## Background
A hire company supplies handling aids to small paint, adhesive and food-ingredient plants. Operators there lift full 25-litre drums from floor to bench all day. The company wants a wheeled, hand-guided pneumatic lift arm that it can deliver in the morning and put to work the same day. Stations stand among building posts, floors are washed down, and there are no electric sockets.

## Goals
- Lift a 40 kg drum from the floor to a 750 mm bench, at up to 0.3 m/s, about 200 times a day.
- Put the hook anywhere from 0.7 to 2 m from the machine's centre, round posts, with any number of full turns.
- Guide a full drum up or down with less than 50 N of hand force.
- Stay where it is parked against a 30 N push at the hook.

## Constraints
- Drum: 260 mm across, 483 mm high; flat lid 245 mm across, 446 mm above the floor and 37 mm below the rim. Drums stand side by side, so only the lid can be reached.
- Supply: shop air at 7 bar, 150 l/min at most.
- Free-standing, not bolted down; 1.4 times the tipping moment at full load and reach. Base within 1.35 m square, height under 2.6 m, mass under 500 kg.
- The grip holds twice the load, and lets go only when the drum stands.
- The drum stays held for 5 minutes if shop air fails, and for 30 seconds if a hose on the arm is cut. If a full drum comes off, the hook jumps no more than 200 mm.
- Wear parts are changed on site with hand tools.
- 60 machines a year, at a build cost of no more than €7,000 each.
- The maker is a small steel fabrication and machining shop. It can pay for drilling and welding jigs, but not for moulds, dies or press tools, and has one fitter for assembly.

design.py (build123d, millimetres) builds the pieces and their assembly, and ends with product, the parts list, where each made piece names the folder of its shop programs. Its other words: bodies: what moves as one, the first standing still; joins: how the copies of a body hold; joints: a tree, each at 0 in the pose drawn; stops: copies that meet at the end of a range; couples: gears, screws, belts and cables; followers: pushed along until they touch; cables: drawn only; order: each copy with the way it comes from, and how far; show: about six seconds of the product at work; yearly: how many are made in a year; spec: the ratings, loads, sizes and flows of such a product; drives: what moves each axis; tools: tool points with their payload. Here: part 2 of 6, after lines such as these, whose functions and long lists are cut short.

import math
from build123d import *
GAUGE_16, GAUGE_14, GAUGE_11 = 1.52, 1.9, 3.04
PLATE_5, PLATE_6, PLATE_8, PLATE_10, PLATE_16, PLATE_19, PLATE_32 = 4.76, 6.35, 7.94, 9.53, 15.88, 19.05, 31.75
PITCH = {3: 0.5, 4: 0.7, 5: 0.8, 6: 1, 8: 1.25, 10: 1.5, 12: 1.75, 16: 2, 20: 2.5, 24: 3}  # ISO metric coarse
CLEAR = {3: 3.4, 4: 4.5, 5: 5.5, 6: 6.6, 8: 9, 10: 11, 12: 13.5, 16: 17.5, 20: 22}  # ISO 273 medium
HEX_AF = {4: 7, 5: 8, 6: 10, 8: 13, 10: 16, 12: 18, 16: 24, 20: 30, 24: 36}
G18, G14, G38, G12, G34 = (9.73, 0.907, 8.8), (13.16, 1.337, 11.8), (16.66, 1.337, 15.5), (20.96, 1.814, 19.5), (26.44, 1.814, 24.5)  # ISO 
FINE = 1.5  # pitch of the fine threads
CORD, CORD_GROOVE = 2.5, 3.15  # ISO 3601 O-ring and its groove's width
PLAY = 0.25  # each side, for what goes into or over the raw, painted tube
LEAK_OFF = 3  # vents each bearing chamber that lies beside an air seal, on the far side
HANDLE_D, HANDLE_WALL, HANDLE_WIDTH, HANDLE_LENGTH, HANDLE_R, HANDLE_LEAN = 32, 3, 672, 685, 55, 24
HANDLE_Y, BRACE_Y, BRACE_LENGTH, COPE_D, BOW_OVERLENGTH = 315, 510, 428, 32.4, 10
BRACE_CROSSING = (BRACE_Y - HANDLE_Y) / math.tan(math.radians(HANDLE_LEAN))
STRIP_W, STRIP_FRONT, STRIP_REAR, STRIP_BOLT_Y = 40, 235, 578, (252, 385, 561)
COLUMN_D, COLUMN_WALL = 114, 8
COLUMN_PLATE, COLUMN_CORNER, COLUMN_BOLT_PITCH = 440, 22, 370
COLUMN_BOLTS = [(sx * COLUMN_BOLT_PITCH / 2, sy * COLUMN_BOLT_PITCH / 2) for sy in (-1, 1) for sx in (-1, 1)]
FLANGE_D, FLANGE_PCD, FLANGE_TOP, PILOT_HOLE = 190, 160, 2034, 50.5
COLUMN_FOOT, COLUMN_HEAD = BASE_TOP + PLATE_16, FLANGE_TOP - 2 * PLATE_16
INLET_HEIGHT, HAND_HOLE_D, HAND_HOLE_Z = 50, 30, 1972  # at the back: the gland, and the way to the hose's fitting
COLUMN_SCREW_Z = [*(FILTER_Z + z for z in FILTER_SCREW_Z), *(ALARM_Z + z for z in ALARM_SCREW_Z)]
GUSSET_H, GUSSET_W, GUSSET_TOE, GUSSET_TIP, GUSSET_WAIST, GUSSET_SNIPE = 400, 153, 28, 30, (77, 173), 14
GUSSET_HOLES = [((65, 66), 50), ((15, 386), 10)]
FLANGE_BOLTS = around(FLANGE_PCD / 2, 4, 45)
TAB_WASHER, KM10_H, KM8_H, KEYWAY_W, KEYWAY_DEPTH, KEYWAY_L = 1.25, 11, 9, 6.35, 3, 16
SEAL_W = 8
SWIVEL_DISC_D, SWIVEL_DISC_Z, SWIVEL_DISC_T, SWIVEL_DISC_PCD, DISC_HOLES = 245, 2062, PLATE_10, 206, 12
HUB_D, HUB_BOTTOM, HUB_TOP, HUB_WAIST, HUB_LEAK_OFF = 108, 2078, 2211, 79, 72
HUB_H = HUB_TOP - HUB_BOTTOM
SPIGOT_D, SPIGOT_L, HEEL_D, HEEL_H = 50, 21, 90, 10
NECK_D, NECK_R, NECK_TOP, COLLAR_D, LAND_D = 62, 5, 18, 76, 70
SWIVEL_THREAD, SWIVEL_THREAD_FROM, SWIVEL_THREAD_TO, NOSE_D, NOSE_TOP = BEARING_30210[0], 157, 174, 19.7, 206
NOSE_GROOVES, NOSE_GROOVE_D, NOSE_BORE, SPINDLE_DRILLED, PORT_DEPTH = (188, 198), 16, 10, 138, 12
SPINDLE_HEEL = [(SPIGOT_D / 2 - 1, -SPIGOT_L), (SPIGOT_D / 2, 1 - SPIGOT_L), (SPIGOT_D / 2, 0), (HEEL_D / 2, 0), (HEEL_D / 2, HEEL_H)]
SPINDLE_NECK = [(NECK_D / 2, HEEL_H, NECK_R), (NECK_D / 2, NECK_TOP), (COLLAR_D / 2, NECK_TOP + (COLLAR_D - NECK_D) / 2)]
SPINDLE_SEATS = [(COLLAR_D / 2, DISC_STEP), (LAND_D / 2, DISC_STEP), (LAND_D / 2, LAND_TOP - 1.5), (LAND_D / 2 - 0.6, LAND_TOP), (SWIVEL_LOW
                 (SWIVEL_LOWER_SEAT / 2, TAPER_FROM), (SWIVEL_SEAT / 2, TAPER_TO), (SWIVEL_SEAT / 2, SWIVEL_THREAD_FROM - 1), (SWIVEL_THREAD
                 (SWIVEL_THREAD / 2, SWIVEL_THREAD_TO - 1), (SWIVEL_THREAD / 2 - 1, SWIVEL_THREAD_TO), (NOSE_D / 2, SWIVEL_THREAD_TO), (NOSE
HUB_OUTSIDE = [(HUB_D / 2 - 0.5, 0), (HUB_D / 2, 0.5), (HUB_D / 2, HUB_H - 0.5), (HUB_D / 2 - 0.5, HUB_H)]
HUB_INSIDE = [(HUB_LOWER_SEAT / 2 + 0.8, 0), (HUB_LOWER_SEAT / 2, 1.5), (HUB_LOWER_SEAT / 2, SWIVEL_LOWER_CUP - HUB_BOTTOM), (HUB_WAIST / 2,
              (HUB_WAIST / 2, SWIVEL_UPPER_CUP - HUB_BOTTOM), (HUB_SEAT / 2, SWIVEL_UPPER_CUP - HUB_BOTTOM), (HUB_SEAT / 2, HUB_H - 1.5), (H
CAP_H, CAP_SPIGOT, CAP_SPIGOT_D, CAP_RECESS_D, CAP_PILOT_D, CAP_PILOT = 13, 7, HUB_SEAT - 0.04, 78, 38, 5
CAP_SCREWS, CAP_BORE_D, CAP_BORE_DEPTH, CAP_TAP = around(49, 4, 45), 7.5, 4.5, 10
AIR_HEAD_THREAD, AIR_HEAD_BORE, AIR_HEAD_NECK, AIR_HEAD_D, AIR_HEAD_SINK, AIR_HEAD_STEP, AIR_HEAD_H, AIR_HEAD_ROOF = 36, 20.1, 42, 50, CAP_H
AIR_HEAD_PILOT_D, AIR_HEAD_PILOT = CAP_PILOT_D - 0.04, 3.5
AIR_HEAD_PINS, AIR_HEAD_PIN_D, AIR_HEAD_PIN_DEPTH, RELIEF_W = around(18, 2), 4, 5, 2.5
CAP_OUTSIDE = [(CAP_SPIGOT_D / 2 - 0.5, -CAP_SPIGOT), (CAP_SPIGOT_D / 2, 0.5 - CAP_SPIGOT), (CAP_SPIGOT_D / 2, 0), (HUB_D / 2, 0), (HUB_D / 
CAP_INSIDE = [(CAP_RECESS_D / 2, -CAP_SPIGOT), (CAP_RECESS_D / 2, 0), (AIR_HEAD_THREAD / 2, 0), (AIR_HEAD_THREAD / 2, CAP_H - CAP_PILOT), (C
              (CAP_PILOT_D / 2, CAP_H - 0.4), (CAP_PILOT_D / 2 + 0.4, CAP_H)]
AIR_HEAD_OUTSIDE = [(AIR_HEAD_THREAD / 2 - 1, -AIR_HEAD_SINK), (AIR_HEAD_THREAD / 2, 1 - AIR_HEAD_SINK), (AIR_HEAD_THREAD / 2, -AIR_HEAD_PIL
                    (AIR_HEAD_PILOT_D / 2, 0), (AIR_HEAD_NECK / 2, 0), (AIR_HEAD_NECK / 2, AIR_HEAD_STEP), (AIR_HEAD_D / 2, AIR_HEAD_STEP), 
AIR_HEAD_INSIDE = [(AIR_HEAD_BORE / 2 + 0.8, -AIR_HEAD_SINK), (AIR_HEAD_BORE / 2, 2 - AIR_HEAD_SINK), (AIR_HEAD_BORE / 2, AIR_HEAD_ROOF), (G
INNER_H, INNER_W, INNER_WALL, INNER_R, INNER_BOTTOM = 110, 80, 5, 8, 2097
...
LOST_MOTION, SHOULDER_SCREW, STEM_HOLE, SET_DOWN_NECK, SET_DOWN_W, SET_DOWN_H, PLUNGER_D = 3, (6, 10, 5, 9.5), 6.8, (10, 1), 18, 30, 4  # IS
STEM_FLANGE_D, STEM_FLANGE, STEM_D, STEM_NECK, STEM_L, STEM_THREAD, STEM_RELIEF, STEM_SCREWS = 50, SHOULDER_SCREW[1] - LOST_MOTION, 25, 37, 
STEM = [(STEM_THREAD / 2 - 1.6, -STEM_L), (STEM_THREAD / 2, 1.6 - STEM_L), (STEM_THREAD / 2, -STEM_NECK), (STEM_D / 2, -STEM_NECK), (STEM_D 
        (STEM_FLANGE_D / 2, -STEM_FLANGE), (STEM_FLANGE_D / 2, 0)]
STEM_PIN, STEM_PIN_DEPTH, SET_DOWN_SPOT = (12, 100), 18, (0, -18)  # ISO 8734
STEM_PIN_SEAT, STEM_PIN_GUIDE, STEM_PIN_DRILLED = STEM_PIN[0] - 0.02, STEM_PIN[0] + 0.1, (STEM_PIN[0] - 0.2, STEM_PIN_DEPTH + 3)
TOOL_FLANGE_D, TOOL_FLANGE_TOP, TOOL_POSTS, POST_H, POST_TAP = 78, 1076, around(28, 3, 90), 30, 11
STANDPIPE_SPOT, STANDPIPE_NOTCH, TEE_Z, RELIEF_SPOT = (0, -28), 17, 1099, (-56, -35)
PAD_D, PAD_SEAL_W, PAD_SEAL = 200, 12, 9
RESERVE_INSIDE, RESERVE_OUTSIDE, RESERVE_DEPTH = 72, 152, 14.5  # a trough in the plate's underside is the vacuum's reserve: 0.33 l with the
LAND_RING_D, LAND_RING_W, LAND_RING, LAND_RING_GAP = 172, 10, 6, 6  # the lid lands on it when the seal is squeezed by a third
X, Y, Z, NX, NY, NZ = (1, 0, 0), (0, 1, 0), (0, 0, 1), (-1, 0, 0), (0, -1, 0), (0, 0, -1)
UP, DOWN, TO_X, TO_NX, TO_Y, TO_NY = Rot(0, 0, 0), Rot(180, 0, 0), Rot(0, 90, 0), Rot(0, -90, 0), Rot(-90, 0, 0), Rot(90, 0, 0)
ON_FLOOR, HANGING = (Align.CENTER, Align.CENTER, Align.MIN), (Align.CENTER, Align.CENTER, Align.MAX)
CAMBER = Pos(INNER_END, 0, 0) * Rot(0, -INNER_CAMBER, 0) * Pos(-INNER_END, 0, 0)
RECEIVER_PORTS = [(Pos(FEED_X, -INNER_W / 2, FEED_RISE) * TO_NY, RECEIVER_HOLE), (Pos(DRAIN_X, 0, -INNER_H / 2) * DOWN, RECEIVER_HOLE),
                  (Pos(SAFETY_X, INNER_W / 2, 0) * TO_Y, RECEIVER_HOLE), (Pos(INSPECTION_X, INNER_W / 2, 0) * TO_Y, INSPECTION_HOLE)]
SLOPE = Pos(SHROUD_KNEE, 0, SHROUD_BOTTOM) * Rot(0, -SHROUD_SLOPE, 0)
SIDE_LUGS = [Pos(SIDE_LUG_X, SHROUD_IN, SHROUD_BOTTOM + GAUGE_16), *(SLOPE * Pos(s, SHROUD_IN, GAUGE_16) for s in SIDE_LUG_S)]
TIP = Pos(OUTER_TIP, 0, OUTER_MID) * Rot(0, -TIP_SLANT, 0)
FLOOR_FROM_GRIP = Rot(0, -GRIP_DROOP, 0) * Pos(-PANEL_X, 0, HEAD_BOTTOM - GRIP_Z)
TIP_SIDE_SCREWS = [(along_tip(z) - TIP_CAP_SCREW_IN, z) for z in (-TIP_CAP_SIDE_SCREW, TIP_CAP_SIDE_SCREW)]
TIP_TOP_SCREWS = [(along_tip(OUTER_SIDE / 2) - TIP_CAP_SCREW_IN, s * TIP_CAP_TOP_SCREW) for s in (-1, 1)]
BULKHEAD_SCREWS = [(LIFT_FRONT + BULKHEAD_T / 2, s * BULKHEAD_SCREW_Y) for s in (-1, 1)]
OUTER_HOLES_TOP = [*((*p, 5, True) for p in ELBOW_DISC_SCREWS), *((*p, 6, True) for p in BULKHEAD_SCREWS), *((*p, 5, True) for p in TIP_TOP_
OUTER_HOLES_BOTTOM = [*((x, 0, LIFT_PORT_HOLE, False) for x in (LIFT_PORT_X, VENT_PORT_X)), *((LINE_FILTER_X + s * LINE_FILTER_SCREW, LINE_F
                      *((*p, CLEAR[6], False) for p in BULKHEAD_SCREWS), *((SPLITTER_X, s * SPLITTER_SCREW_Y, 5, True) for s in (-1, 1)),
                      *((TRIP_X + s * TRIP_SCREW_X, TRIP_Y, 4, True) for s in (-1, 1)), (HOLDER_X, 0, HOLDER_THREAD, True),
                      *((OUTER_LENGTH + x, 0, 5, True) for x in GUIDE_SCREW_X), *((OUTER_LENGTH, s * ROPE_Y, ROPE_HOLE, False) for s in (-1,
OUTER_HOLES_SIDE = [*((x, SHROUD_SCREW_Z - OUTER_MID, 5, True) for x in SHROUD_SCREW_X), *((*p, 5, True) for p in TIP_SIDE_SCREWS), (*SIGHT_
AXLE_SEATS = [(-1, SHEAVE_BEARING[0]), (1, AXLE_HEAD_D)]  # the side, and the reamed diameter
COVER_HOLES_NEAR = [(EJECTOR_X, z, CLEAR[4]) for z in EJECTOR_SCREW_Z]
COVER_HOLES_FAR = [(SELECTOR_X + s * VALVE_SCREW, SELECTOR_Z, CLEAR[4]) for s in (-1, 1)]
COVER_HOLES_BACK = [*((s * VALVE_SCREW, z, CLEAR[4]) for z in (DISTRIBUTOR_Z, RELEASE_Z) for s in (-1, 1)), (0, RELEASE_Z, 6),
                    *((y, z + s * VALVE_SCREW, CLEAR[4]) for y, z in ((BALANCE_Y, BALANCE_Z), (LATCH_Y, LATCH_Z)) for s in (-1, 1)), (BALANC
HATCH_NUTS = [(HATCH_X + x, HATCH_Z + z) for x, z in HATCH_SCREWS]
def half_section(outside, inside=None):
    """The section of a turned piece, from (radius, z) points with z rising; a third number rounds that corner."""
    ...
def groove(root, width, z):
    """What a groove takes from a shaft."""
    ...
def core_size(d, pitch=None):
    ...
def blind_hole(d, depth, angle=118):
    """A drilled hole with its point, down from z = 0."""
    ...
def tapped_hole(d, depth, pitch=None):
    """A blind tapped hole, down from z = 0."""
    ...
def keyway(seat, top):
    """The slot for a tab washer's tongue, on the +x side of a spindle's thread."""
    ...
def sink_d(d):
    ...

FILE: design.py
def make_handle_bow():
    lean, half = math.radians(HANDLE_LEAN), HANDLE_WIDTH / 2
    with BuildPart() as bow:
        with BuildLine():
            FilletPolyline((-half, -BOW_OVERLENGTH), (-half, HANDLE_LENGTH), (half, HANDLE_LENGTH), (half, -BOW_OVERLENGTH), radius=HANDLE_R)
        with BuildSketch(Plane((-half, -BOW_OVERLENGTH, 0), z_dir=Y)):
            Circle(HANDLE_D / 2)
            Circle(HANDLE_D / 2 - HANDLE_WALL, mode=Mode.SUBTRACT)
        sweep()
        split(bisect_by=Plane((0, 0, 0), z_dir=(0, math.cos(lean), math.sin(lean))))
    return bow.part


def make_handle_brace():
    with BuildPart() as brace:
        Cylinder(HANDLE_D / 2, BRACE_LENGTH, align=ON_FLOOR)
        Hole(HANDLE_D / 2 - HANDLE_WALL)
        with Locations(Pos(0, 0, BRACE_CROSSING) * Rot(-HANDLE_LEAN, 0, 0)):
            Cylinder(COPE_D / 2, BRACE_LENGTH, mode=Mode.SUBTRACT)
    return brace.part


def make_handle_strip():
    with BuildPart() as strip:
        with BuildSketch():
            with Locations((0, (STRIP_FRONT + STRIP_REAR) / 2 - HANDLE_Y)):
                RectangleRounded(STRIP_W, STRIP_REAR - STRIP_FRONT, 3)
        extrude(amount=PLATE_8)
        with Locations(*[(0, y - HANDLE_Y) for y in (*STRIP_BOLT_Y, HANDLE_Y, BRACE_Y)]):  # bolts, and a vent under each tube
            Hole(CLEAR[10] / 2)
    return strip.part


# ================================================================ column
def make_column_plate():
    with BuildPart() as plate:
        with BuildSketch() as outline:
            Rectangle(COLUMN_PLATE, COLUMN_PLATE)
            chamfer(outline.vertices(), COLUMN_CORNER)
        extrude(amount=PLATE_16)
        with Locations(*COLUMN_BOLTS):
            Hole(CLEAR[16] / 2)
    return plate.part


def make_column_tube():
    with BuildPart() as tube:
        Cylinder(COLUMN_D / 2, COLUMN_HEAD - COLUMN_FOOT, align=ON_FLOOR)
        Hole(COLUMN_D / 2 - COLUMN_WALL)
        with Locations(Pos(0, 0, INLET_HEIGHT) * TO_Y):
            Cylinder(16 / 2, COLUMN_D, align=ON_FLOOR, mode=Mode.SUBTRACT)  # M16 x 1.5 for the gland
        with Locations(Pos(0, 0, HAND_HOLE_Z - COLUMN_FOOT) * TO_Y):
            Cylinder(HAND_HOLE_D / 2, COLUMN_D, align=ON_FLOOR, mode=Mode.SUBTRACT)
        with Locations(*[Pos(0, 0, z - COLUMN_FOOT) * TO_Y for z in COLUMN_SCREW_Z]):
            Cylinder(5 / 2, COLUMN_D, align=ON_FLOOR, mode=Mode.SUBTRACT)
    return tube.part


def make_gusset():
    with BuildPart() as gusset:
        with BuildSketch() as outline:
            with BuildLine():
                Polyline((GUSSET_TIP, GUSSET_H), (0, GUSSET_H), (0, GUSSET_SNIPE), (GUSSET_SNIPE, 0), (GUSSET_W, 0), (GUSSET_W, GUSSET_TOE))
                ThreePointArc((GUSSET_W, GUSSET_TOE), GUSSET_WAIST, (GUSSET_TIP, GUSSET_H))
            make_face()
            fillet(outline.vertices().group_by(Axis.Y)[-1].sort_by(Axis.X)[-1], 12)
        extrude(amount=PLATE_8)
        for spot, d in GUSSET_HOLES:
            with Locations(spot):
                Hole(d / 2)
    return gusset.part


def make_flange():
    with BuildPart() as flange:
        Cylinder(FLANGE_D / 2, PLATE_16, align=ON_FLOOR)
        Hole(PILOT_HOLE / 2)
        with Locations(*FLANGE_BOLTS):
            Hole(CLEAR[12] / 2)
    return flange.part


# ================================================================ A1 swivel
def make_swivel_spindle():
    with BuildPart() as spindle:
        revolve(half_section([*SPINDLE_HEEL, *SPINDLE_NECK, *SPINDLE_SEATS]), Axis.Z)
        for z in NOSE_GROOVES:
            add(groove(NOSE_GROOVE_D, CORD_GROOVE, z), mode=Mode.SUBTRACT)
        Hole(NOSE_BORE / 2, NOSE_TOP)
        with Locations(Pos(0, 0, -SPIGOT_L) * DOWN):
            add(blind_hole(G38[2], SPINDLE_DRILLED, 140), mode=Mode.SUBTRACT)
            Hole(G38[0] / 2, PORT_DEPTH)
        add(keyway(SWIVEL_THREAD, SWIVEL_THREAD_TO), mode=Mode.SUBTRACT)
    return spindle.part


def make_swivel_disc():
    with BuildPart() as disc:
        Cylinder(SWIVEL_DISC_D / 2, SWIVEL_DISC_T, align=ON_FLOOR)
        Hole(LAND_D / 2 + 0.15)
        with PolarLocations(SWIVEL_DISC_PCD / 2, DISC_HOLES, 180 / DISC_HOLES):
            Hole(10 / 2)
        with Locations((LOCK_Y, -LOCK_X)):  # under the lock screw when the elbow is ahead
            Hole(CLEAR[LOCK_THREAD] / 2)
    return disc.part


def make_hub():
    with BuildPart() as hub:
        revolve(half_section(HUB_OUTSIDE, HUB_INSIDE), Axis.Z)
        with Locations(*[(*p, HUB_H) for p in CAP_SCREWS]):
            add(tapped_hole(4, CAP_TAP), mode=Mode.SUBTRACT)
        with Locations(Pos(0, 0, HUB_LEAK_OFF) * TO_Y):
            Cylinder(LEAK_OFF / 2, HUB_D, align=ON_FLOOR, mode=Mode.SUBTRACT)
    return hub.part


def make_hub_cap():
    with BuildPart() as cap:
        revolve(half_section(CAP_OUTSIDE, CAP_INSIDE), Axis.Z)
        with Locations(*[(*p, CAP_H) for p in CAP_SCREWS]):
            CounterBoreHole(CLEAR[4] / 2, CAP_BORE_D / 2, CAP_BORE_DEPTH)
    return cap.part


def make_air_swivel_head():
    with BuildPart() as head:
        revolve(half_section(AIR_HEAD_OUTSIDE, AIR_HEAD_INSIDE), Axis.Z)
        add(groove(AIR_HEAD_THREAD - 1.5 * FINE, RELIEF_W, -AIR_HEAD_PILOT - RELIEF_W / 2), mode=Mode.SUBTRACT)
        with Locations(*[(*p, AIR_HEAD_H) for p in AIR_HEAD_PINS]):  # for a pin spanner
            add(blind_hole(AIR_HEAD_PIN_D, AIR_HEAD_PIN_DEPTH), mode=Mode.SUBTRACT)
    return head.part


# ================================================================ inner link and brakes
def make_inner_tube():
    with BuildPart() as tube:
        with BuildSketch(Plane((CAMBER * Pos(INNER_START, 0, 0)).position, x_dir=Y, z_dir=CAMBER.x_axis.direction)):
            RectangleRounded(INNER_W, INNER_H, INNER_R)
            RectangleRounded(INNER_W - 2 * INNER_WALL, INNER_H - 2 * INNER_WALL, INNER_R - INNER_WALL, mode=Mode.SUBTRACT)
        extrude(amount=INNER_END)
        split(bisect_by=Plane.YZ.offset(INNER_END), keep=Keep.BOTTOM)
        Hole(HUB_D / 2 + COPE_PLAY)
        for place, d in RECEIVER_PORTS:
            with Locations(CAMBER * place):
                Cylinder(d / 2, 4 * INNER_WALL, mode=Mode.SUBTRACT)
    return tube.part


def make_port_socket():
    with BuildPart() as socket:
        Cylinder(SOCKET_D / 2, SOCKET_H, align=ON_FLOOR)
        Hole(G14[0] / 2)
    return socket.part


def make_plug_socket():
    with BuildPart() as socket:
        Cylinder(PLUG_SOCKET_D / 2, PLUG_SOCKET_H, align=ON_FLOOR)
        Hole(G34[0] / 2)
    return socket.part


def make_stop_lug():
    with BuildPart() as lug:
        Cylinder(LUG_D / 2, LUG_H, align=ON_FLOOR)
    return lug.part


def make_lock_block():
    """It lies about its screw's axis, and is welded on by its -y end."""
    with BuildPart() as block:
        with Locations((0, INNER_W / 2 - LOCK_Y, 0)):
            Box(LOCK_SIDE, LOCK_L, LOCK_SIDE, align=(Align.CENTER, Align.MIN, Align.MIN))
        Hole(LOCK_THREAD / 2)
    return block.part


def make_swivel_brake_plate():
    with BuildPart() as plate:
        with BuildSketch() as outline:
            with Locations((-BRAKE_OVERHANG, 0)):
                Rectangle(SWIVEL_BRAKE_R + BRAKE_OVERHANG - INNER_START - 2, INNER_W, align=(Align.MIN, Align.CENTER))
            fillet(outline.vertices().group_by(Axis.X)[0], 5)
            with Locations((SWIVEL_BRAKE_R, 0)):
                Circle(HUB_D / 2 + COPE_PLAY, mode=Mode.SUBTRACT)
        extrude(amount=BRAKE_PLATE)
        with Locations(*BRAKE_SCREWS):
            Hole(CLEAR[8] / 2)
    return plate.part


def make_elbow_brake_plate():
    with BuildPart() as plate:
        with BuildSketch() as outline:
            with Locations((BRAKE_OVERHANG, 0)):
                Rectangle(ELBOW_BRAKE_R + BRAKE_OVERHANG - INNER_W / 2, INNER_W, align=(Align.MAX, Align.CENTER))
            fillet(outline.vertices().group_by(Axis.X)[-1], 5)
        extrude(amount=BRAKE_PLATE)
        with Locations(*BRAKE_SCREWS):
            Hole(CLEAR[8] / 2)
    return plate.part


def make_brake_rib():
    with BuildPart() as rib:
        with BuildSketch():
            Polygon((0, 0), (RIB_L, 0), (RIB_L, 5), (5, RIB_H), (0, RIB_H), align=None)
        extrude(amount=PLATE_6)
        with Locations(RIB_HOLE[0]):
            Hole(RIB_HOLE[1] / 2)
    return rib.part


def make_brake_shoe():
    with BuildPart() as shoe:
        revolve(half_section(SHOE_OUTSIDE, SHOE_INSIDE), Axis.Z)
    return shoe.part


def make_shoe_guide():
    half, apex = BRAKE_E / 2, -SHOE_GUIDE_R * math.sqrt(2)
    with BuildPart() as guide:
        with BuildSketch() as outline:
            Polygon((apex, 0), (apex + half, -half), (half, -half), (half, half), (apex + half, half), align=None)
            fillet(outline.vertices().filter_by(lambda v: v.X > 0), 5)
            fillet(outline.vertices().sort_by(Axis.X)[0], SHOE_GUIDE_R)
        extrude(amount=PLATE_10)
        Hole(SHOE_GUIDE_BORE / 2)
        with Locations(*SHOE_GUIDE_SCREWS):
            Hole(CLEAR[8] / 2)
    return guide.part

# ================================================================ A2 elbow
def make_elbow_housing():
    with BuildPart() as housing:
        with BuildSketch(Plane.YZ):
            with Locations((0, INNER_H / 2)):
                RectangleRounded(INNER_W, INNER_H, INNER_R)
        extrude(amount=INNER_W / 2, both=True)
        chamfer(housing.faces().sort_by(Axis.X)[0].edges(), WELD_BEVEL)
        with BuildSketch(Plane.YZ.offset(-INNER_W / 2)):
            with Locations((0, INNER_H / 2)):
                RectangleRounded(INNER_W - 2 * TENON_IN, INNER_H - 2 * TENON_IN, TENON_R)
        extrude(amount=-TENON_L)
        revolve(half_section(HOUSING_INSIDE), Axis.Z, mode=Mode.SUBTRACT)
        with Locations(Pos(0, 0, HOUSING_CHANNEL) * TO_NX):  # from the receiver to the ring channel
            Cylinder(AIR_HOLE / 2, INNER_W, align=ON_FLOOR, mode=Mode.SUBTRACT)
        with Locations(*[Pos(0, 0, z) * TO_Y for z in HOUSING_LEAK_OFFS]):
            Cylinder(LEAK_OFF / 2, INNER_W, align=ON_FLOOR, mode=Mode.SUBTRACT)
    return housing.part


def make_elbow_spindle():
    with BuildPart() as spindle:
        revolve(half_section(ELBOW_SPINDLE), Axis.Z)
        for z, width in ((ELBOW_RINGS[0], CORD_GROOVE), (CHANNEL_Z, CHANNEL_W), (ELBOW_RINGS[1], CORD_GROOVE)):
            add(groove(CHANNEL_D, width, z - ELBOW_SPINDLE_Z), mode=Mode.SUBTRACT)
        add(groove(NOSE_GROOVE_D, CORD_GROOVE, ELBOW_NOSE_GROOVE), mode=Mode.SUBTRACT)
        Hole(G18[2] / 2)
        with Locations(DOWN):
            add(blind_hole(G12[2], ELBOW_DRILLED, 140), mode=Mode.SUBTRACT)
            Hole(G12[0] / 2, PORT_DEPTH)
        with Locations((0, 0, ELBOW_NOSE_TOP)):
            Hole(G18[0] / 2, PORT_DEPTH)
        with Locations(Pos(0, 0, CHANNEL_Z - ELBOW_SPINDLE_Z) * TO_X):
            Cylinder((CHANNEL_W - 1) / 2, ELBOW_SEAT, align=ON_FLOOR, mode=Mode.SUBTRACT)
        add(keyway(ELBOW_THREAD, ELBOW_SPINDLE_H), mode=Mode.SUBTRACT)
    return spindle.part


def make_elbow_disc():
    with BuildPart() as disc:
        Cylinder(ELBOW_DISC_D / 2, PLATE_6, align=ON_FLOOR)
        Hole(ELBOW_DISC_BORE / 2)
        with PolarLocations(ELBOW_DISC_PCD / 2, DISC_HOLES):
            Hole(8 / 2)
        with Locations(*ELBOW_LOCK_HOLES):  # under the lock screw at either stop
            Hole(CLEAR[LOCK_THREAD] / 2)
        with Locations(*[(*p, PLATE_6) for p in ELBOW_DISC_SCREWS]):
            CounterSinkHole(CLEAR[5] / 2, sink_d(5) / 2, counter_sink_angle=90)
        with Locations((STOP_R, 0)):
            Hole(STOP_POST_D / 2 + 0.15)
    return disc.part


def make_stop_post():
    with BuildPart() as post:
        Cylinder(STOP_POST_D / 2, STOP_POST_H, align=ON_FLOOR)
    return post.part


def make_elbow_cap():
    with BuildPart() as cap:
        revolve(half_section(BOSS_OUTSIDE, BOSS_INSIDE), Axis.Z)
    return cap.part


# ================================================================ outer link and lift
def make_outer_tube():
    with BuildPart() as tube:
        with BuildSketch(Plane.YZ.offset(OUTER_REAR + GAUGE_11)):
            RectangleRounded(OUTER_SIDE, OUTER_SIDE, OUTER_R)
            RectangleRounded(2 * OUTER_IN, 2 * OUTER_IN, OUTER_R - OUTER_WALL, mode=Mode.SUBTRACT)
        extrude(amount=OUTER_TIP - OUTER_REAR + OUTER_SIDE)
        split(bisect_by=Plane((OUTER_TIP, 0, 0), z_dir=(1, 0, TIP_TAN)), keep=Keep.BOTTOM)
        Hole(SPINDLE_HOLE / 2)
        for holes, side in ((OUTER_HOLES_TOP, 1), (OUTER_HOLES_BOTTOM, -1)):
            for x, y, d, _ in holes:
                with Locations((x, y, side * OUTER_IN)):
                    Cylinder(d / 2, 4 * OUTER_WALL, mode=Mode.SUBTRACT)
        for x, z, d, _ in OUTER_HOLES_SIDE:
            with Locations(Pos(x, 0, z) * TO_Y):
                Hole(d / 2)
        for side, d in AXLE_SEATS:
            with Locations(Pos(TIP_AXLE_X, side * OUTER_IN, 0) * TO_Y):
                Cylinder(d / 2, 4 * OUTER_WALL, mode=Mode.SUBTRACT)
    return tube.part


def make_outer_end_plate():
    with BuildPart() as plate:
        with BuildSketch():
            RectangleRounded(OUTER_SIDE, OUTER_SIDE, OUTER_R)
        extrude(amount=GAUGE_11)
    return plate.part


def make_bulkhead():
    """Its +x edge stands on the tube's bottom wall."""
    with BuildPart() as bulkhead:
        with BuildSketch():
            with Locations((OUTER_IN - BULKHEAD_H / 2, 0)):
                RectangleRounded(BULKHEAD_H, BULKHEAD_W, BULKHEAD_R)
        extrude(amount=BULKHEAD_T)
        chamfer(bulkhead.edges().group_by(Axis.Z)[0], BULKHEAD_LEAD)
        Hole(BULKHEAD_BORE / 2)
        with Locations(*LIFT_SCREWS):
            Hole(CLEAR[8] / 2)
        with Locations(*[Pos(OUTER_IN, y, BULKHEAD_T / 2) * TO_X for _, y in BULKHEAD_SCREWS]):
            add(tapped_hole(6, BULKHEAD_TAP), mode=Mode.SUBTRACT)
        with Locations(*[Pos(OUTER_IN - BULKHEAD_H, y, BULKHEAD_T / 2) * TO_NX for _, y in BULKHEAD_SCREWS]):
            add(blind_hole(BULKHEAD_PIN_HOLE, BULKHEAD_PIN_DEPTH), mode=Mode.SUBTRACT)
    return bulkhead.part


def make_sheave_block():
    with BuildPart() as block:
        with BuildSketch(Plane.XZ) as outline:
            Polygon((0, -BLOCK_UNDER), (BLOCK_L, -BLOCK_UNDER), (BLOCK_L, BLOCK_OVER), (TOWER_L, BLOCK_OVER), (TOWER_L, BLOCK_UNDER), (0, BLOCK_UNDER), align=None)
            fillet(outline.vertices().sort_by_distance((TOWER_L, BLOCK_OVER))[0], TOWER_R)
        extrude(amount=BLOCK_W / 2, both=True)
        with Locations((0, 0, RACK_SLOT_TOP)):  # for the rack
            Box(BLOCK_L, RACK_SLOT, BLOCK_UNDER, align=(Align.MIN, Align.CENTER, Align.MAX), mode=Mode.SUBTRACT)
        with Locations((BLOCK_L, 0, 0)):  # for the pawl
            Box(2 * PAWL_SLOT, RACK_SLOT, 2 * BLOCK_UNDER, mode=Mode.SUBTRACT)
        with Locations(TO_NX):
            add(tapped_hole(16, BLOCK_TAP, FINE), mode=Mode.SUBTRACT)
        for (x, z), d in (((BLOCK_PIN_X, 0), SHEAVE_BEARING[0]), (PAWL_PIVOT, PAWL_PIN[0]), (BLOCK_KEEPER, KEEPER_D)):
            with Locations(Pos(x, 0, z) * TO_Y):
                Hole(d / 2)
        with Locations(*[Pos(TOWER_L, s * ANCHOR_Y, ANCHOR_Z) * TO_X for s in (-1, 1)]):
            CounterSinkHole(ANCHOR_HOLE / 2, ANCHOR_HOLE / 2 + 1, counter_sink_angle=90)
        with Locations(*[Pos(*p, -BLOCK_UNDER) * DOWN for p in SLIDER_SCREWS]):
            add(tapped_hole(3, SLIDER_TAP), mode=Mode.SUBTRACT)
    return block.part


def make_catch_rack():
    """It lies about its eye, with its teeth toward +y."""
    boss, under = BLOCK_UNDER - KEEPER_Z, TOOTH_H * math.tan(math.radians(TOOTH_UNDERCUT))
    with BuildPart() as rack:
        with BuildSketch() as outline:
            Polygon((-RACK_L, -BLOCK_UNDER), (KEEPER_X + boss, -BLOCK_UNDER), (KEEPER_X + boss, BLOCK_UNDER), (KEEPER_X - 2 * boss, BLOCK_UNDER), (-RACK_EYE, RACK_EYE / 2),
                    (-RACK_NECK, RACK_TOP), (-RACK_L, RACK_TOP), align=None)
            fillet(outline.vertices(), boss)
            with Locations(*[(FIRST_TOOTH - k * TOOTH_PITCH, RACK_TOP) for k in range(TEETH)]):
                Polygon((0, 0), (-under, -TOOTH_H), (TOOTH_ROOT - under, -TOOTH_H), (TOOTH_PITCH - TOOTH_LAND, 0), align=None, mode=Mode.SUBTRACT)
        extrude(amount=PLATE_5)
        Hole(RACK_EYE / 2)
        with Locations(*[(KEEPER_X, s * KEEPER_Z) for s in (-1, 1)]):
            Hole(KEEPER_D / 2)
    return rack.part


def make_catch_pawl():
    """It lies about its pivot, at rest; the hook's face meets a tooth squarely once it has swung in."""
    throat, (weight_l, weight_h), nose = PAWL_TIP + PAWL_HOOK, PAWL_WEIGHT, PAWL_REACH + PAWL_NOSE
    face = PAWL_REACH + PAWL_HOOK * math.tan(math.radians(TOOTH_UNDERCUT - PAWL_SWING))
    back, front, top = -PAWL_BOSS_R, PAWL_NECK - PAWL_BOSS_R, throat + PAWL_ARM
    with BuildPart() as pawl:
        with BuildSketch() as outline:
            Polygon((back, 0), (0, throat), (face, throat), (PAWL_REACH, PAWL_TIP), (PAWL_REACH + 0.8, PAWL_TIP + 0.2), (nose, 0), (PAWL_REACH, top), (front, top),
                    (front, PAWL_REST + PAWL_NECK), (weight_l - PAWL_TAIL, PAWL_REST + PAWL_NECK), (weight_l - PAWL_TAIL, PAWL_REST + weight_h), (-PAWL_TAIL, PAWL_REST + weight_h),
                    (-PAWL_TAIL, PAWL_REST), (back, PAWL_REST), align=None)
            fillet(outline.vertices().filter_by(lambda v: v.Y > PAWL_REST + 1), 2.5)
            Circle(PAWL_BOSS_R)
        extrude(amount=PLATE_5)
        Hole(PAWL_HOLE / 2)
    return pawl.part


def make_slider():
    with BuildPart() as slider:
        Box(SLIDER_L, SLIDER_W, SLIDER_T, align=(Align.MIN, Align.CENTER, Align.MIN))
        with Locations(*[(x, -y, SLIDER_T) for x, y in SLIDER_SCREWS]):
            CounterSinkHole(CLEAR[3] / 2, sink_d(3) / 2 + SLIDER_SINK, counter_sink_angle=90)
    return slider.part


def make_sheave():
    half = math.radians(GROOVE_ANGLE / 2)
    apex = SHEAVE_PITCH_D / 2 - GROOVE_R / math.sin(half)
    with BuildPart() as sheave:
        revolve(half_section(SHEAVE_OUTSIDE, SHEAVE_INSIDE), Axis.Z)
        with BuildSketch(Plane.XZ) as vee:
            Polygon((apex, SHEAVE_W / 2), *((apex + SHEAVE_W, SHEAVE_W / 2 + s * SHEAVE_W * math.tan(half)) for s in (-1, 1)), align=None)
            fillet(vee.vertices().sort_by(Axis.X)[0], GROOVE_R)
        revolve(axis=Axis.Z, mode=Mode.SUBTRACT)
    return sheave.part


def make_block_pin():
    with BuildPart() as pin:
        revolve(half_section(BLOCK_PIN), Axis.Z)
        Hole(core_size(8) / 2)
        with Locations((0, 0, BLOCK_PIN_L / 2), (0, 0, -BLOCK_PIN_L / 2)):
            Hole(8 / 2, PIN_TAP)
    return pin.part


def make_tip_axle():
    with BuildPart() as axle:
        revolve(half_section(TIP_AXLE), Axis.Z)
        with Locations(Pos(0, 0, AXLE_NEAR) * DOWN):
            add(tapped_hole(8, PIN_TAP), mode=Mode.SUBTRACT)
        with Locations(Pos(0, 0, TOMMY_Y) * TO_X):  # a bar holds it while its screw is tightened
            Hole(TOMMY_D / 2)
    return axle.part


def make_axle_sleeve():
    with BuildPart() as sleeve:
        Cylinder(RACE_D / 2, SLEEVE_L, align=ON_FLOOR)
        Hole(SLEEVE_BORE / 2)
    return sleeve.part


def bent_strip(points, t, r):
    """The section of sheet bent along points, which are its outer corners in counter-clockwise order."""
    corners = [Vector(*p) for p in points]
    ways = [(b - a).normalized() for a, b in zip(corners, corners[1:])]
    inward = [Vector(-w.Y, w.X) for w in ways]
    mitres = [inward[0], *((a + b) / (1 + a.dot(b)) for a, b in zip(inward, inward[1:])), inward[-1]]
    inner = [c + m * t for c, m in zip(corners, mitres)]
    with BuildSketch() as section:
        with BuildLine():
            FilletPolyline(*corners, radius=r + t)
            FilletPolyline(*inner, radius=r)
            Line(corners[0], inner[0])
            Line(corners[-1], inner[-1])
        make_face()
    return section.sketch


def make_tip_cap():
    with BuildPart() as cap:
        with BuildSketch(Plane.XY.offset(TIP_CAP_LOW)):
            add(bent_strip(TIP_CAP_ACROSS, GAUGE_16, TIP_CAP_BEND))
        extrude(amount=TIP_CAP_SIDE_TOP - TIP_CAP_LOW)
        with BuildSketch(Plane.XZ):
            add(bent_strip(TIP_CAP_UPWARD, GAUGE_16, TIP_CAP_BEND))
        extrude(amount=TIP_CAP_TAB, both=True)
        with Locations(TO_X):
            Hole(CLEAR[6] / 2)
        with Locations(*[TIP.inverse() * Pos(x, 0, OUTER_MID + z) * TO_Y for x, z in TIP_SIDE_SCREWS]):
            Hole(CLEAR[5] / 2)
        with Locations(*[TIP.inverse() * Pos(*p, OUTER_TOP) for p in TIP_TOP_SCREWS]):
            Hole(CLEAR[5] / 2, 2 * GAUGE_16)
    return cap.part


def make_rope_guide():
    with BuildPart() as guide:
        with Locations((GUIDE_REAR, 0)):
            Box(GUIDE_FRONT - GUIDE_REAR, GUIDE_W, GUIDE_H, align=(Align.MIN, Align.CENTER, Align.MIN))
        fillet(guide.edges().filter_by(Axis.Z), GUIDE_R)
        with Locations(*[Pos(0, s * ROPE_Y) * DOWN for s in (-1, 1)]):
            CounterBoreHole(ROPE_HOLE / 2, BUSH_SEAT / 2, BUSH_HEAD)
        with Locations(*[(x, 0) for x in GUIDE_SCREW_X]):
            Hole(CLEAR[5] / 2)
    return guide.part


def make_rope_bush():
    with BuildPart() as bush:
        revolve(half_section(ROPE_BUSH, BELL_MOUTH), Axis.Z)
    return bush.part


def make_ring_spider():
    with BuildPart() as spider:
        with BuildSketch():
            Circle(SPIDER_HUB_D / 2)
            with PolarLocations((RING_R + RING_ROD / 2) / 2, 3):
                Rectangle(RING_R + RING_ROD / 2, SPOKE_W)
        extrude(amount=PLATE_5)
        with GridLocations(0, 2 * ROPE_Y, 1, 2):
            Hole(BUSH_D / 2 + PLAY)
        with Locations(*[(x, 0) for x in GUIDE_SCREW_X]):
            Hole(CLEAR[5] / 2)
    return spider.part


def make_tip_ring():
    with BuildPart() as ring:
        with BuildSketch(Plane.XZ):
            with Locations((RING_R, 0)):
                Circle(RING_ROD / 2)
        revolve(axis=Axis.Z, revolution_arc=RING_SWEEP)
    return ring.part


def make_hose_holder():
    with BuildPart() as holder:
        with Locations((0, 0, -HOLDER_SIDE / 2)):
            Box(HOLDER_SIDE, HOLDER_SIDE, HOLDER_H, align=ON_FLOOR)
        with Locations(TO_X):
            Hole(HOLDER_HOLE / 2)
        Cylinder(HOLDER_THREAD / 2, HOLDER_H, align=ON_FLOOR, mode=Mode.SUBTRACT)
    return holder.part


# ================================================================ shroud; its pieces lie about the elbow axis, at the height of the tube's middle
def shroud_side(holes):
    with BuildPart() as side:
        with BuildSketch() as outline:
            Polygon(*[(x, z - OUTER_MID) for x, z in (*SHROUD_LINE, (SHROUD_NOSE, SHROUD_TOP), (OUTER_REAR, SHROUD_TOP))], align=None)
            fillet(outline.vertices().filter_by(lambda v: v.X < SHROUD_NOSE - 1 or v.Y > SHROUD_TOP - OUTER_MID - 1), SHROUD_BEND + GAUGE_16)
        extrude(amount=GAUGE_16)
        for x, z, d in [*((x, SHROUD_SCREW_Z, CLEAR[5]) for x in SHROUD_SCREW_X), *holes]:
            with Locations((x, z - OUTER_MID)):
                Hole(d / 2)
    return side.part


def make_shroud_near_side():
    return shroud_side([(TAG_X + x, TAG_Z + z, 3.2) for x, z in TAG_RIVETS])


def make_shroud_far_side():
    screws = [(lug * Pos(0, 0, SIDE_LUG_SCREW)).position for lug in SIDE_LUGS]
    return shroud_side([*((p.X, p.Z, CLEAR[5]) for p in screws), (LIFT_PORT_X, OUTER_MID - LIFT_E / 2 - HOLDING_DROP, BLEED_HOLE)])


def make_shroud_lug():
    with BuildPart() as lug:
        with BuildSketch() as outline:
            Rectangle(SIDE_LUG_L, SIDE_LUG_H, align=(Align.CENTER, Align.MIN))
            fillet(outline.vertices().group_by(Axis.Y)[-1], 5)
        extrude(amount=PLATE_5)
        with Locations((0, SIDE_LUG_SCREW)):
            Hole(5 / 2)
    return lug.part


BELLY_LINE = [(x, z - OUTER_MID) for x, z in ((OUTER_REAR, BELLY_TOP), *SHROUD_LINE)]
BELLY_HOLES = [*((BOOSTER_S, s * BOOSTER_SCREW_Y, CLEAR[5]) for s in (-1, 1)), (GAUGE_S, 0, GAUGE_D + 0.5), (REGULATOR_S, 0, REGULATOR_NECK + 0.5)]


def make_shroud_belly():
    with BuildPart() as belly:
        with BuildSketch(Plane.XZ):
            add(bent_strip(BELLY_LINE, GAUGE_16, SHROUD_BEND))
        extrude(amount=SHROUD_IN, both=True)
        for s, y, d in BELLY_HOLES:
            with Locations(Pos(0, 0, -OUTER_MID) * SLOPE * Pos(s, y)):
                Hole(d / 2, 2 * GAUGE_16)
    return belly.part


def make_rating_plate():
    with BuildPart() as plate:
        with BuildSketch():
            RectangleRounded(TAG_W, TAG_H, 2)
        extrude(amount=TAG_T)
        with Locations(*TAG_RIVETS):
            Hole(3.1 / 2)
    return plate.part


# ================================================================ rope ends and A4 swivel
def make_rope_link():
    with BuildPart() as link:
        with BuildSketch():
            with Locations((0, (LINK_HIGH - LINK_LOW) / 2)):
                SlotCenterToCenter(LINK_HIGH - LINK_LOW, LINK_W, rotation=90)
        extrude(amount=PLATE_5)
        with Locations(*[(0, z - LINK_LOW) for z in (LINK_LOW, LINK_MID, LINK_HIGH)]):
            Hole(CLEAR[6] / 2)
    return link.part


def make_link_spacer():
    with BuildPart() as spacer:
        Cylinder(LINK_SPACER_D / 2, SWIVEL_BLOCK_W)
        Hole(core_size(6) / 2)
        with Locations((0, 0, SWIVEL_BLOCK_W / 2), (0, 0, -SWIVEL_BLOCK_W / 2)):
            Hole(6 / 2, LINK_TAP)
    return spacer.part


def make_swivel_block():
    with BuildPart() as block:
        Box(SWIVEL_BLOCK_L, SWIVEL_BLOCK_W, SWIVEL_BLOCK_H, align=ON_FLOOR)
        fillet(block.edges().filter_by(Axis.Z), SWIVEL_BLOCK_R)
        with Locations((0, 0, SWIVEL_BLOCK_H)):
            CounterBoreHole(PLAIN_BUSH[1] / 2, THRUST_POCKET_D / 2, THRUST_POCKET)
        with Locations(Pos(0, 0, LINK_LOW - SWIVEL_BLOCK_Z) * TO_Y):
            Hole(6 / 2)
        with Locations(Pos(-SWIVEL_BLOCK_L / 2, 0, HOOK_PIN_Z - SWIVEL_BLOCK_Z) * TO_NX):
            add(blind_hole(HOOK_PIN[0], HOOK_PIN_DEPTH), mode=Mode.SUBTRACT)
    return block.part


def make_head_shaft():
    with BuildPart() as shaft:
        revolve(half_section(HEAD_SHAFT), Axis.Z)
        add(groove(TOP_STUD_NECK, RELIEF_W, JOURNAL_TOP + RELIEF_W / 2), mode=Mode.SUBTRACT)
        with GridLocations(0, SHAFT_FLATS + SHAFT_COLLAR_D, 1, 2):  # spanner flats
            Box(SHAFT_COLLAR_D, SHAFT_COLLAR_D, SHAFT_COLLAR, align=ON_FLOOR, mode=Mode.SUBTRACT)
        with Locations(Pos(0, 0, SPLIT_PIN_Z) * TO_Y):
            Hole(SPLIT_PIN_D / 2)
    return shaft.part


# ================================================================ control head
COVER_LINE = [(HEAD_FRONT, HEAD_W / 2 - HEAD_LIP), (HEAD_FRONT, HEAD_W / 2), (HEAD_BACK, HEAD_W / 2), (HEAD_BACK, -HEAD_W / 2), (HEAD_FRONT, -HEAD_W / 2), (HEAD_FRONT, HEAD_LIP - HEAD_W / 2)]

def make_head_cover():
    with BuildPart() as cover:
        extrude(bent_strip(COVER_LINE, GAUGE_14, HEAD_BEND), HEAD_H, dir=Z)
        for holes, y in ((COVER_HOLES_NEAR, -HEAD_IN), ([*COVER_HOLES_FAR, *((*p, CLINCH_HOLE) for p in HATCH_NUTS)], HEAD_IN)):
            for x, z, d in holes:
                with Locations(Pos(x, y, z - HEAD_BOTTOM) * TO_Y):
                    Hole(d / 2, 2 * GAUGE_14)
        for holes, x in ((COVER_HOLES_BACK, HEAD_BACK), ([(*p, CLINCH_HOLE) for p in PANEL_SCREWS], HEAD_FRONT)):
            for y, z, d in holes:
                with Locations(Pos(x, y, z - HEAD_BOTTOM) * TO_X):
                    Hole(d / 2, 2 * GAUGE_14)
        with BuildSketch(Plane.XZ.offset(-HEAD_IN)):
            with Locations((HATCH_X, HATCH_Z - HEAD_BOTTOM)):
                RectangleRounded(WINDOW_W, WINDOW_H, WINDOW_R)
        extrude(amount=2 * GAUGE_14, both=True, mode=Mode.SUBTRACT)
    return cover.part


def make_head_hatch():
    with BuildPart() as hatch:
        with BuildSketch():
            RectangleRounded(HATCH_W, HATCH_H, 4)
            with GridLocations(0, 8, 1, 4):  # for the ejector's exhaust and its whistle
                SlotOverall(*HATCH_VENT, mode=Mode.SUBTRACT)
        extrude(amount=GAUGE_14)
        with Locations(*HATCH_SCREWS, *[(STORE_X - HATCH_X, s * STORE_SCREW) for s in (-1, 1)]):
            Hole(CLEAR[4] / 2)
    return hatch.part


def head_plate(holes):
    with BuildPart() as plate:
        with BuildSketch():
            with Locations(((HEAD_BACK + HEAD_FRONT) / 2, 0)):
                RectangleRounded(HEAD_FRONT - HEAD_BACK - 2 * GAUGE_14 - 0.1, 2 * HEAD_IN - 0.1, HEAD_BEND + 0.5)
            with Locations((HEAD_FRONT - 0.2, 0)):  # the tongue between the cover's lips
                Rectangle(HEAD_LIP, HEAD_W - 2 * HEAD_LIP - 1, align=(Align.MAX, Align.CENTER))
        extrude(amount=HEAD_PLATE)
        for x, y, d in holes:
            with Locations((x, y)):
                Hole(d / 2)
    return plate.part


def make_head_roof():
    return head_plate([(0, 0, 12.3), (TURN_STOP_R, 0, ROOF_PIN[0]), *ROOF_HOLES.values()])


def make_head_floor():
    return head_plate([(0, 0, STEM_PIN_GUIDE), (*SET_DOWN_SPOT, SET_DOWN_NECK[0]), *((*p, SHOULDER_SCREW[2]) for p in STEM_SCREWS), *FLOOR_HOLES.values()])


def make_grip_prop():
    droop = math.radians(GRIP_DROOP)
    under = [(x, GRIP_Z + (PANEL_X - x) * math.tan(droop) - GRIP_D / 2 / math.cos(droop) - HEAD_BOTTOM - HEAD_PLATE) for x in (PROP_FRONT, PROP_REAR)]
    with BuildPart() as prop:
        with BuildSketch():
            Polygon((PROP_REAR, 0), (PROP_FRONT, 0), *under, align=None)
        extrude(amount=PLATE_5)
    return prop.part


def make_grip_tube():
    with BuildPart() as tube:
        with BuildSketch(Plane.YZ.offset(GRIP_L)):
            Circle(GRIP_D / 2)
            Circle(GRIP_D / 2 - GRIP_WALL, mode=Mode.SUBTRACT)
        extrude(amount=GRIP_BACK - GRIP_L - GRIP_D)
        split(bisect_by=Plane((GRIP_BACK, 0, 0), z_dir=(1, 0, math.tan(math.radians(GRIP_DROOP)))))
        with Locations(*[Pos(THUMB_X + s * THUMB_SCREW, GRIP_D / 2, 0) * TO_Y for s in (-1, 1)]):
            CounterBoreHole(CLEAR[5] / 2, THUMB_ACCESS / 2, GRIP_D - THUMB_SEAT)
        with Locations(FLOOR_FROM_GRIP):
            Hole(STEM_PIN_GUIDE / 2)
    return tube.part


def make_grip_collar():
    outside, width, bore = GRIP_COLLAR
    with BuildPart() as collar:
        Cylinder(outside / 2, width)
        Hole(bore / 2)
        with Locations(TO_NX):
            Cylinder(6 / 2, outside, align=ON_FLOOR, mode=Mode.SUBTRACT)
    return collar.part


def make_head_panel():
    with BuildPart() as panel:
        with BuildSketch():
            with Locations((0, HEAD_H / 2)):
                RectangleRounded(HEAD_W, HEAD_H, 2)
            with Locations((0, GRIP_Z - HEAD_BOTTOM + 0.4)):
                SlotOverall(GRIP_D + 4, GRIP_D + 1.5, rotation=90, mode=Mode.SUBTRACT)
        extrude(amount=GAUGE_11)
        for y, z, d in [*((*p, CLEAR[4]) for p in PANEL_SCREWS), (0, HEAD_GAUGE_Z, HEAD_GAUGE_D + 0.5), (0, KNOB_Z, KNOB_NECK + 0.5), *((s * TOGGLE_Y, TOGGLE_Z, TOGGLE_NECK + 0.3) for s in (-1, 1))]:
            with Locations((y, z - HEAD_BOTTOM)):
                Hole(d / 2)
    return panel.part


def make_coil_tray():
    with BuildPart() as tray:
        with BuildSketch():
            Circle(TRAY_HUB_D / 2)
            SlotOverall(2 * TRAY_R, TRAY_ARM_W, rotation=90)
            with Locations(((CONNECTOR_R + TRAY_ARM_W / 2 - TRAY_R) / 2, 0)):
                SlotOverall(TRAY_R + CONNECTOR_R + TRAY_ARM_W / 2, TRAY_ARM_W)
        extrude(amount=TRAY_T)
        Hole(12.3 / 2)
        with Locations(*[(CONNECTOR_R + s * CONNECTOR_SCREW, 0) for s in (-1, 1)]):
            Hole(CLEAR[3] / 2)
        with Locations((HOSE_CLIP_SCREW - HOSE_CLIP_R, 0)):
            Hole(5 / 2)
    return tray.part


# ================================================================ vacuum tool
def make_stem():
    with BuildPart() as stem:
        revolve(half_section(STEM), Axis.Z)
        add(groove(STEM_THREAD - 1.5 * PITCH[STEM_THREAD], STEM_RELIEF, -STEM_NECK - STEM_RELIEF / 2), mode=Mode.SUBTRACT)
        with Locations(*STEM_SCREWS):
            Hole(STEM_HOLE / 2)
        add(blind_hole(*STEM_PIN_DRILLED, 140), mode=Mode.SUBTRACT)
        Hole(STEM_PIN_SEAT / 2, STEM_PIN_DEPTH)
    return stem.part


def make_tool_flange():
    with BuildPart() as flange:
        Cylinder(TOOL_FLANGE_D / 2, PLATE_10, align=ON_FLOOR)
        Hole(CLEAR[STEM_THREAD] / 2)
        with Locations(*TOOL_POSTS):
            Hole(CLEAR[6] / 2)
        with BuildSketch():
            SlotCenterPoint((2 * STANDPIPE_SPOT[0], 2 * STANDPIPE_SPOT[1]), STANDPIPE_SPOT, STANDPIPE_NOTCH)
        extrude(amount=PLATE_10, mode=Mode.SUBTRACT)
    return flange.part


def make_pad_plate():
    with BuildPart() as plate:
        Cylinder(PAD_D / 2, PLATE_19, align=ON_FLOOR)
        with BuildSketch():
            Circle(RESERVE_OUTSIDE / 2)
            Circle(RESERVE_INSIDE / 2, mode=Mode.SUBTRACT)
        extrude(amount=RESERVE_DEPTH, mode=Mode.SUBTRACT)
        with Locations(*[(*p, PLATE_19) for p in TOOL_POSTS]):
            add(tapped_hole(6, POST_TAP), mode=Mode.SUBTRACT)
        with Locations(STANDPIPE_SPOT, RELIEF_SPOT):
            Hole(G18[0] / 2)
    return plate.part


def make_pad_seal():
    with BuildPart() as seal:
        Cylinder(PAD_D / 2, PAD_SEAL, align=ON_FLOOR)
        Hole(PAD_D / 2 - PAD_SEAL_W)
    return seal.part


def make_land_ring():
    with BuildPart() as ring:
        Cylinder(LAND_RING_D / 2, LAND_RING, align=ON_FLOOR)
        Hole(LAND_RING_D / 2 - LAND_RING_W)
        Box(LAND_RING_D, LAND_RING_GAP, 2 * LAND_RING, align=(Align.MIN, Align.CENTER, Align.CENTER), mode=Mode.SUBTRACT)  # lets the vacuum through to the seal
    return ring.part


# ================================================================ bought: fasteners
def hexagon(af, height, z=0.0):
    """A hexagon with its corners turned off, from z up."""
    corner, cut = af / math.sqrt(3), min(0.062 * af, height / 3)
    with BuildPart() as body:
        with BuildSketch(Plane.XY.offset(z)):
            RegularPolygon(af / 2, 6, major_radius=False)
        extrude(amount=height)
        revolve(half_section([(af / 2 - 0.02, z), (corner + 0.02, z + cut), (corner + 0.02, z + height - cut), (af / 2 - 0.02, z + height)]), Axis.Z, mode=Mode.INTERSECT)
    return body.part


def shank(d, length):
    return [(d / 2 - min(0.6, 0.12 * d), -length), (d / 2, min(0.6, 0.12 * d) - length), (d / 2, 0)]


def socket_screw(outline, key, depth):
    with BuildPart() as screw:
        revolve(half_section(outline), Axis.Z)
        with BuildSketch(Plane.XY.offset(outline[-1][1])):
            RegularPolygon(key / 2, 6, major_radius=False)
        extrude(amount=-depth, mode=Mode.SUBTRACT)
    return screw.part


def make_hex_bolt(d, length):  # ISO 4017
    with BuildPart() as bolt:
        add(hexagon(HEX_AF[d], {4: 2.8, 6: 4, 8: 5.3, 12: 7.5, 16: 10}[d]))
        revolve(half_section(shank(d, length)), Axis.Z)
    return bolt.part


def make_cap_screw(d, length):  # ISO 4762
    head, key = {4: (7, 3), 5: (8.5, 4), 6: (10, 5), 8: (13, 6), 10: (16, 8)}[d]
    return socket_screw([*shank(d, length), (head / 2, 0), (head / 2, 0.9 * d), (0.45 * head, d)], key, 0.55 * d)


def make_button_screw(d, length):  # ISO 7380
    head, key = {3: (5.7, 2), 4: (7.6, 2.5), 5: (9.5, 3), 6: (10.5, 4), 8: (14, 5), 10: (17.5, 6)}[d]
    with BuildPart() as screw:
        add(socket_screw([*shank(d, length), (head / 2, 0), (head / 2, 0.55 * d)], key, 0.33 * d))
        fillet(screw.edges().filter_by(GeomType.CIRCLE).group_by(Axis.Z)[-1], 0.4 * d)
    return screw.part


def make_sunk_screw(d, length):  # ISO 10642
    return socket_screw([*shank(d, length)[:2], (d / 2, -0.62 * d), (sink_d(d) / 2, 0)], {3: 2, 5: 3}[d], 0.4 * d)


def make_set_screw(d, length):  # ISO 4026
    return socket_screw(shank(d, length), d / 2, 0.58 * d)


def make_shoulder_screw():  # ISO 7379
    shoulder, length, d, threaded = SHOULDER_SCREW
    return socket_screw([*shank(d, threaded)[:2], (d / 2, -2.4), (1.93, -2.4), (1.93, 0), (shoulder / 2, 0), (shoulder / 2, length), (5, length), (5, length + 4.1), (4.6, length + 4.5)], 3, 2.4)


def make_screw_plug():  # DIN 908
    return socket_screw([*shank(G34[0], 16), (16, 0), (16, 3.5), (15.5, 4)], 12, 9)


def make_spring_pin(d, length):  # ISO 8752, from z = 0 down; its slot faces -y
    wall = d / 5
    with BuildPart() as pin:
        revolve(half_section([(d / 2 - wall / 2, -length), (d / 2, wall - length), (d / 2, -wall), (d / 2 - wall / 2, 0)], [(d / 2 - wall, -length), (d / 2 - wall, 0)]), Axis.Z)
        Box(0.6 * wall, d, length, align=(Align.CENTER, Align.MAX, Align.MAX), mode=Mode.SUBTRACT)
    return pin.part


def make_dowel(d, length):  # ISO 2338, ISO 8734
    with BuildPart() as pin:
        Cylinder(d / 2, length, align=ON_FLOOR)
        chamfer(pin.edges().filter_by(GeomType.CIRCLE), 0.1 * d)
    return pin.part


def make_dome_nut():  # DIN 1587 M5
    with BuildPart() as nut:
        add(hexagon(HEX_AF[5], 4))
        Cylinder(3.8, 10, align=ON_FLOOR)
        fillet(nut.edges().group_by(Axis.Z)[-1], 3.6)
        Hole(5 / 2, 6)
    return nut.part


def make_nut(d, height, af=None):  # ISO 4032, ISO 4035
    with BuildPart() as nut:
        add(hexagon(af or HEX_AF[d], height))
        Hole(d / 2)
    return nut.part


def make_lock_nut(d):  # ISO 10511
    height, top = {4: (3.2, 5), 6: (5.2, 7), 12: (10.8, 14.4)}[d]
    with BuildPart() as nut:
        add(hexagon(HEX_AF[d], height))
        revolve(half_section([(0.47 * HEX_AF[d], height), (0.4 * HEX_AF[d], top)]), Axis.Z)
        Hole(d / 2)
    return nut.part


def make_slotted_nut():  # DIN 935
    with BuildPart() as nut:
        add(make_nut(TOP_STUD_D, SLOTTED_NUT_H))
        with Locations(*[Pos(0, 0, 8) * Rot(0, 0, a) for a in (30, 90, 150)]):
            Box(2 * HEX_AF[TOP_STUD_D], SPLIT_PIN_D + 0.3, SLOTTED_NUT_H, align=ON_FLOOR, mode=Mode.SUBTRACT)
    return nut.part


def make_split_pin():  # ISO 1234, with its legs opened
    wire, reach = SPLIT_PIN_D - 0.2, HEX_AF[TOP_STUD_D] / 2 + 1
    with BuildPart() as pin:
        with Locations(TO_Y):
            Cylinder(wire / 2, 2 * reach)
        with Locations(Pos(0, -reach - 1.5, 0) * TO_X):
            Torus(1.7, wire / 4)
        with Locations((0, reach, 0)):
            Box(wire + 0.1, wire / 2, 12)
    return pin.part


def make_clinch_nut():  # M4
    with BuildPart() as nut:
        revolve(half_section([(CLINCH_HOLE / 2, -0.9), (CLINCH_HOLE / 2, 0), (3.95, 0), (3.95, 2)]), Axis.Z)
        Hole(4 / 2)
    return nut.part


WASHER = {6: (6.4, 12, 1.6), 8: (8.4, 16, 1.6), 10: (10.5, 20, 2), 12: (13, 24, 2.5), 16: (17, 30, 3)}  # ISO 7089


def make_ring(bore, outside, height):
    with BuildPart() as ring:
        Cylinder(outside / 2, height, align=ON_FLOOR)
        Hole(bore / 2)
    return ring.part


def make_stud(d, length):
    with BuildPart() as stud:
        revolve(half_section(shank(d, length)), Axis.Z)
    return stud.part


def make_blind_rivet():
    grip = TAG_T + GAUGE_16
    with BuildPart() as rivet:
        revolve(half_section([(1.6, -grip - 3), (2.15, -grip - 1.2), (2.15, -grip), (1.5, -grip), (1.5, 0), (3.15, 0), (3.15, 0.45), (1, 1.3)]), Axis.Z)
    return rivet.part


def make_post():
    return make_ring(CLEAR[6], 12, POST_H)


# ================================================================ bought: bearings and seals
def make_bearing_cup(bearing):
    _, outside, _, _, width, corner, _, _, angle, _, apex, _ = bearing
    slope = math.tan(math.radians(angle))
    with BuildPart() as cup:
        Cylinder(outside / 2, width, align=ON_FLOOR)
        fillet(cup.edges().filter_by(GeomType.CIRCLE).sort_by(Axis.Z)[0], corner)
        Cone(0.04 - apex * slope, 0.04 + (width - apex) * slope, width, align=ON_FLOOR, mode=Mode.SUBTRACT)
    return cup.part


def make_bearing_cone(bearing):
    bore, _, total, width, _, corner, roller, count, angle, lean, apex, reach = bearing
    half = math.radians(angle - lean)
    slope, long = math.tan(math.radians(lean) - half), 0.68 * width
    low, high = total - 0.87 * width, total - 0.19 * width
    r_low, r_high = (low - apex) * slope + 0.05, (high - apex) * slope + 0.05
    with BuildPart() as cone:
        revolve(half_section([(r_low + 0.12 * roller, total - width), (r_low + 0.12 * roller, low), (r_low, low), (r_high, high), (r_high + 0.35 * roller, high), (r_high + 0.35 * roller, total)],
                             [(bore / 2, total - width), (bore / 2, total - corner), (bore / 2 + corner, total)]), Axis.Z)
        with Locations(*[Rot(0, 0, 360 * k / count) * Pos(0, 0, apex) * Rot(0, lean, 0) * Pos(0, 0, reach) for k in range(count)]):
            Cone((reach - long / 2) * math.tan(half), (reach + long / 2) * math.tan(half), long)
    return cone.part


def make_shaft_nut(thread, outside, height):  # DIN 981
    with BuildPart() as nut:
        revolve(half_section([(outside / 2 - 4.5, 0), (outside / 2, 3), (outside / 2, height)]), Axis.Z)
        Hole(thread / 2)
        with PolarLocations(outside / 2, 4, 45):
            Box(5, 6, 2 * height, mode=Mode.SUBTRACT)
    return nut.part


def make_tab_washer(bore, outside):  # DIN 5406
    with BuildPart() as washer:
        with BuildSketch():
            Circle(outside / 2 - 4.5)
            with PolarLocations(outside / 2 - 3, 12, 15):
                Rectangle(8, 5)
            Circle(bore / 2 + 0.1, mode=Mode.SUBTRACT)
            with Locations((bore / 2, 0)):
                Rectangle(5, 6)
        extrude(amount=TAB_WASHER)
        with Locations(Rot(0, 0, 45) * Pos(outside / 2 + 0.2, 0, 0)):  # the tab that is bent into the nut's slot
            Box(1.6, 5, 6, align=ON_FLOOR)
    return washer.part


def make_shaft_seal(shaft, bore):  # DIN 3760
    r, h, w = shaft / 2, (bore - shaft) / 2, SEAL_W
    case = [(0.93, 0), (1, 0.1), (1, 0.9), (0.93, 1), (0.76, 1), (0.72, 0.95), (0.72, 0.28)]
    lip = [(0.3, 0.28), (0.25, 0.42), (0.4, 0.6), (0.4, 0.88), (0.3, 0.95), (0.23, 0.95), (0, 0.72), (0.205, 0.28), (0.22, 0)]
    with BuildPart() as seal:
        with BuildSketch(Plane.XZ):
            Polygon(*[(r + a * h, b * w) for a, b in case], *[(r + a * w, b * w) for a, b in lip], align=None)
        revolve(axis=Axis.Z)
    return seal.part


def make_o_ring(bore):
    with BuildPart() as ring:
        Torus((bore + CORD) / 2, CORD / 2)
    return ring.part


def make_sheave_inner_ring():
    return make_ring(SHEAVE_BEARING[0], 15.8, SHEAVE_BEARING[2])


def make_sheave_outer_ring():
    return make_ring(15.9, SHEAVE_BEARING[1], SHEAVE_BEARING[2])


THRUST_BALL, THRUST_TRACK = 4.762, (THRUST[0] + THRUST[1]) / 4


def thrust_washer(bore, outside):
    with BuildPart() as washer:
        Cylinder(outside / 2, (THRUST[2] - 0.55 * THRUST_BALL) / 2, align=ON_FLOOR)
        Hole(bore / 2)
        fillet(washer.edges().filter_by(GeomType.CIRCLE).group_by(Axis.Z)[0], 0.3)
        with Locations((0, 0, THRUST[2] / 2 + 0.02 * THRUST_BALL - 0.02)):
            Torus(THRUST_TRACK, 0.52 * THRUST_BALL, mode=Mode.SUBTRACT)
    return washer.part


def make_thrust_housing_washer():
    return thrust_washer(THRUST[0] + 1, THRUST[1])


def make_thrust_shaft_washer():
    return Pos(0, 0, THRUST[2]) * DOWN * thrust_washer(THRUST[0], THRUST[1] - 0.2)
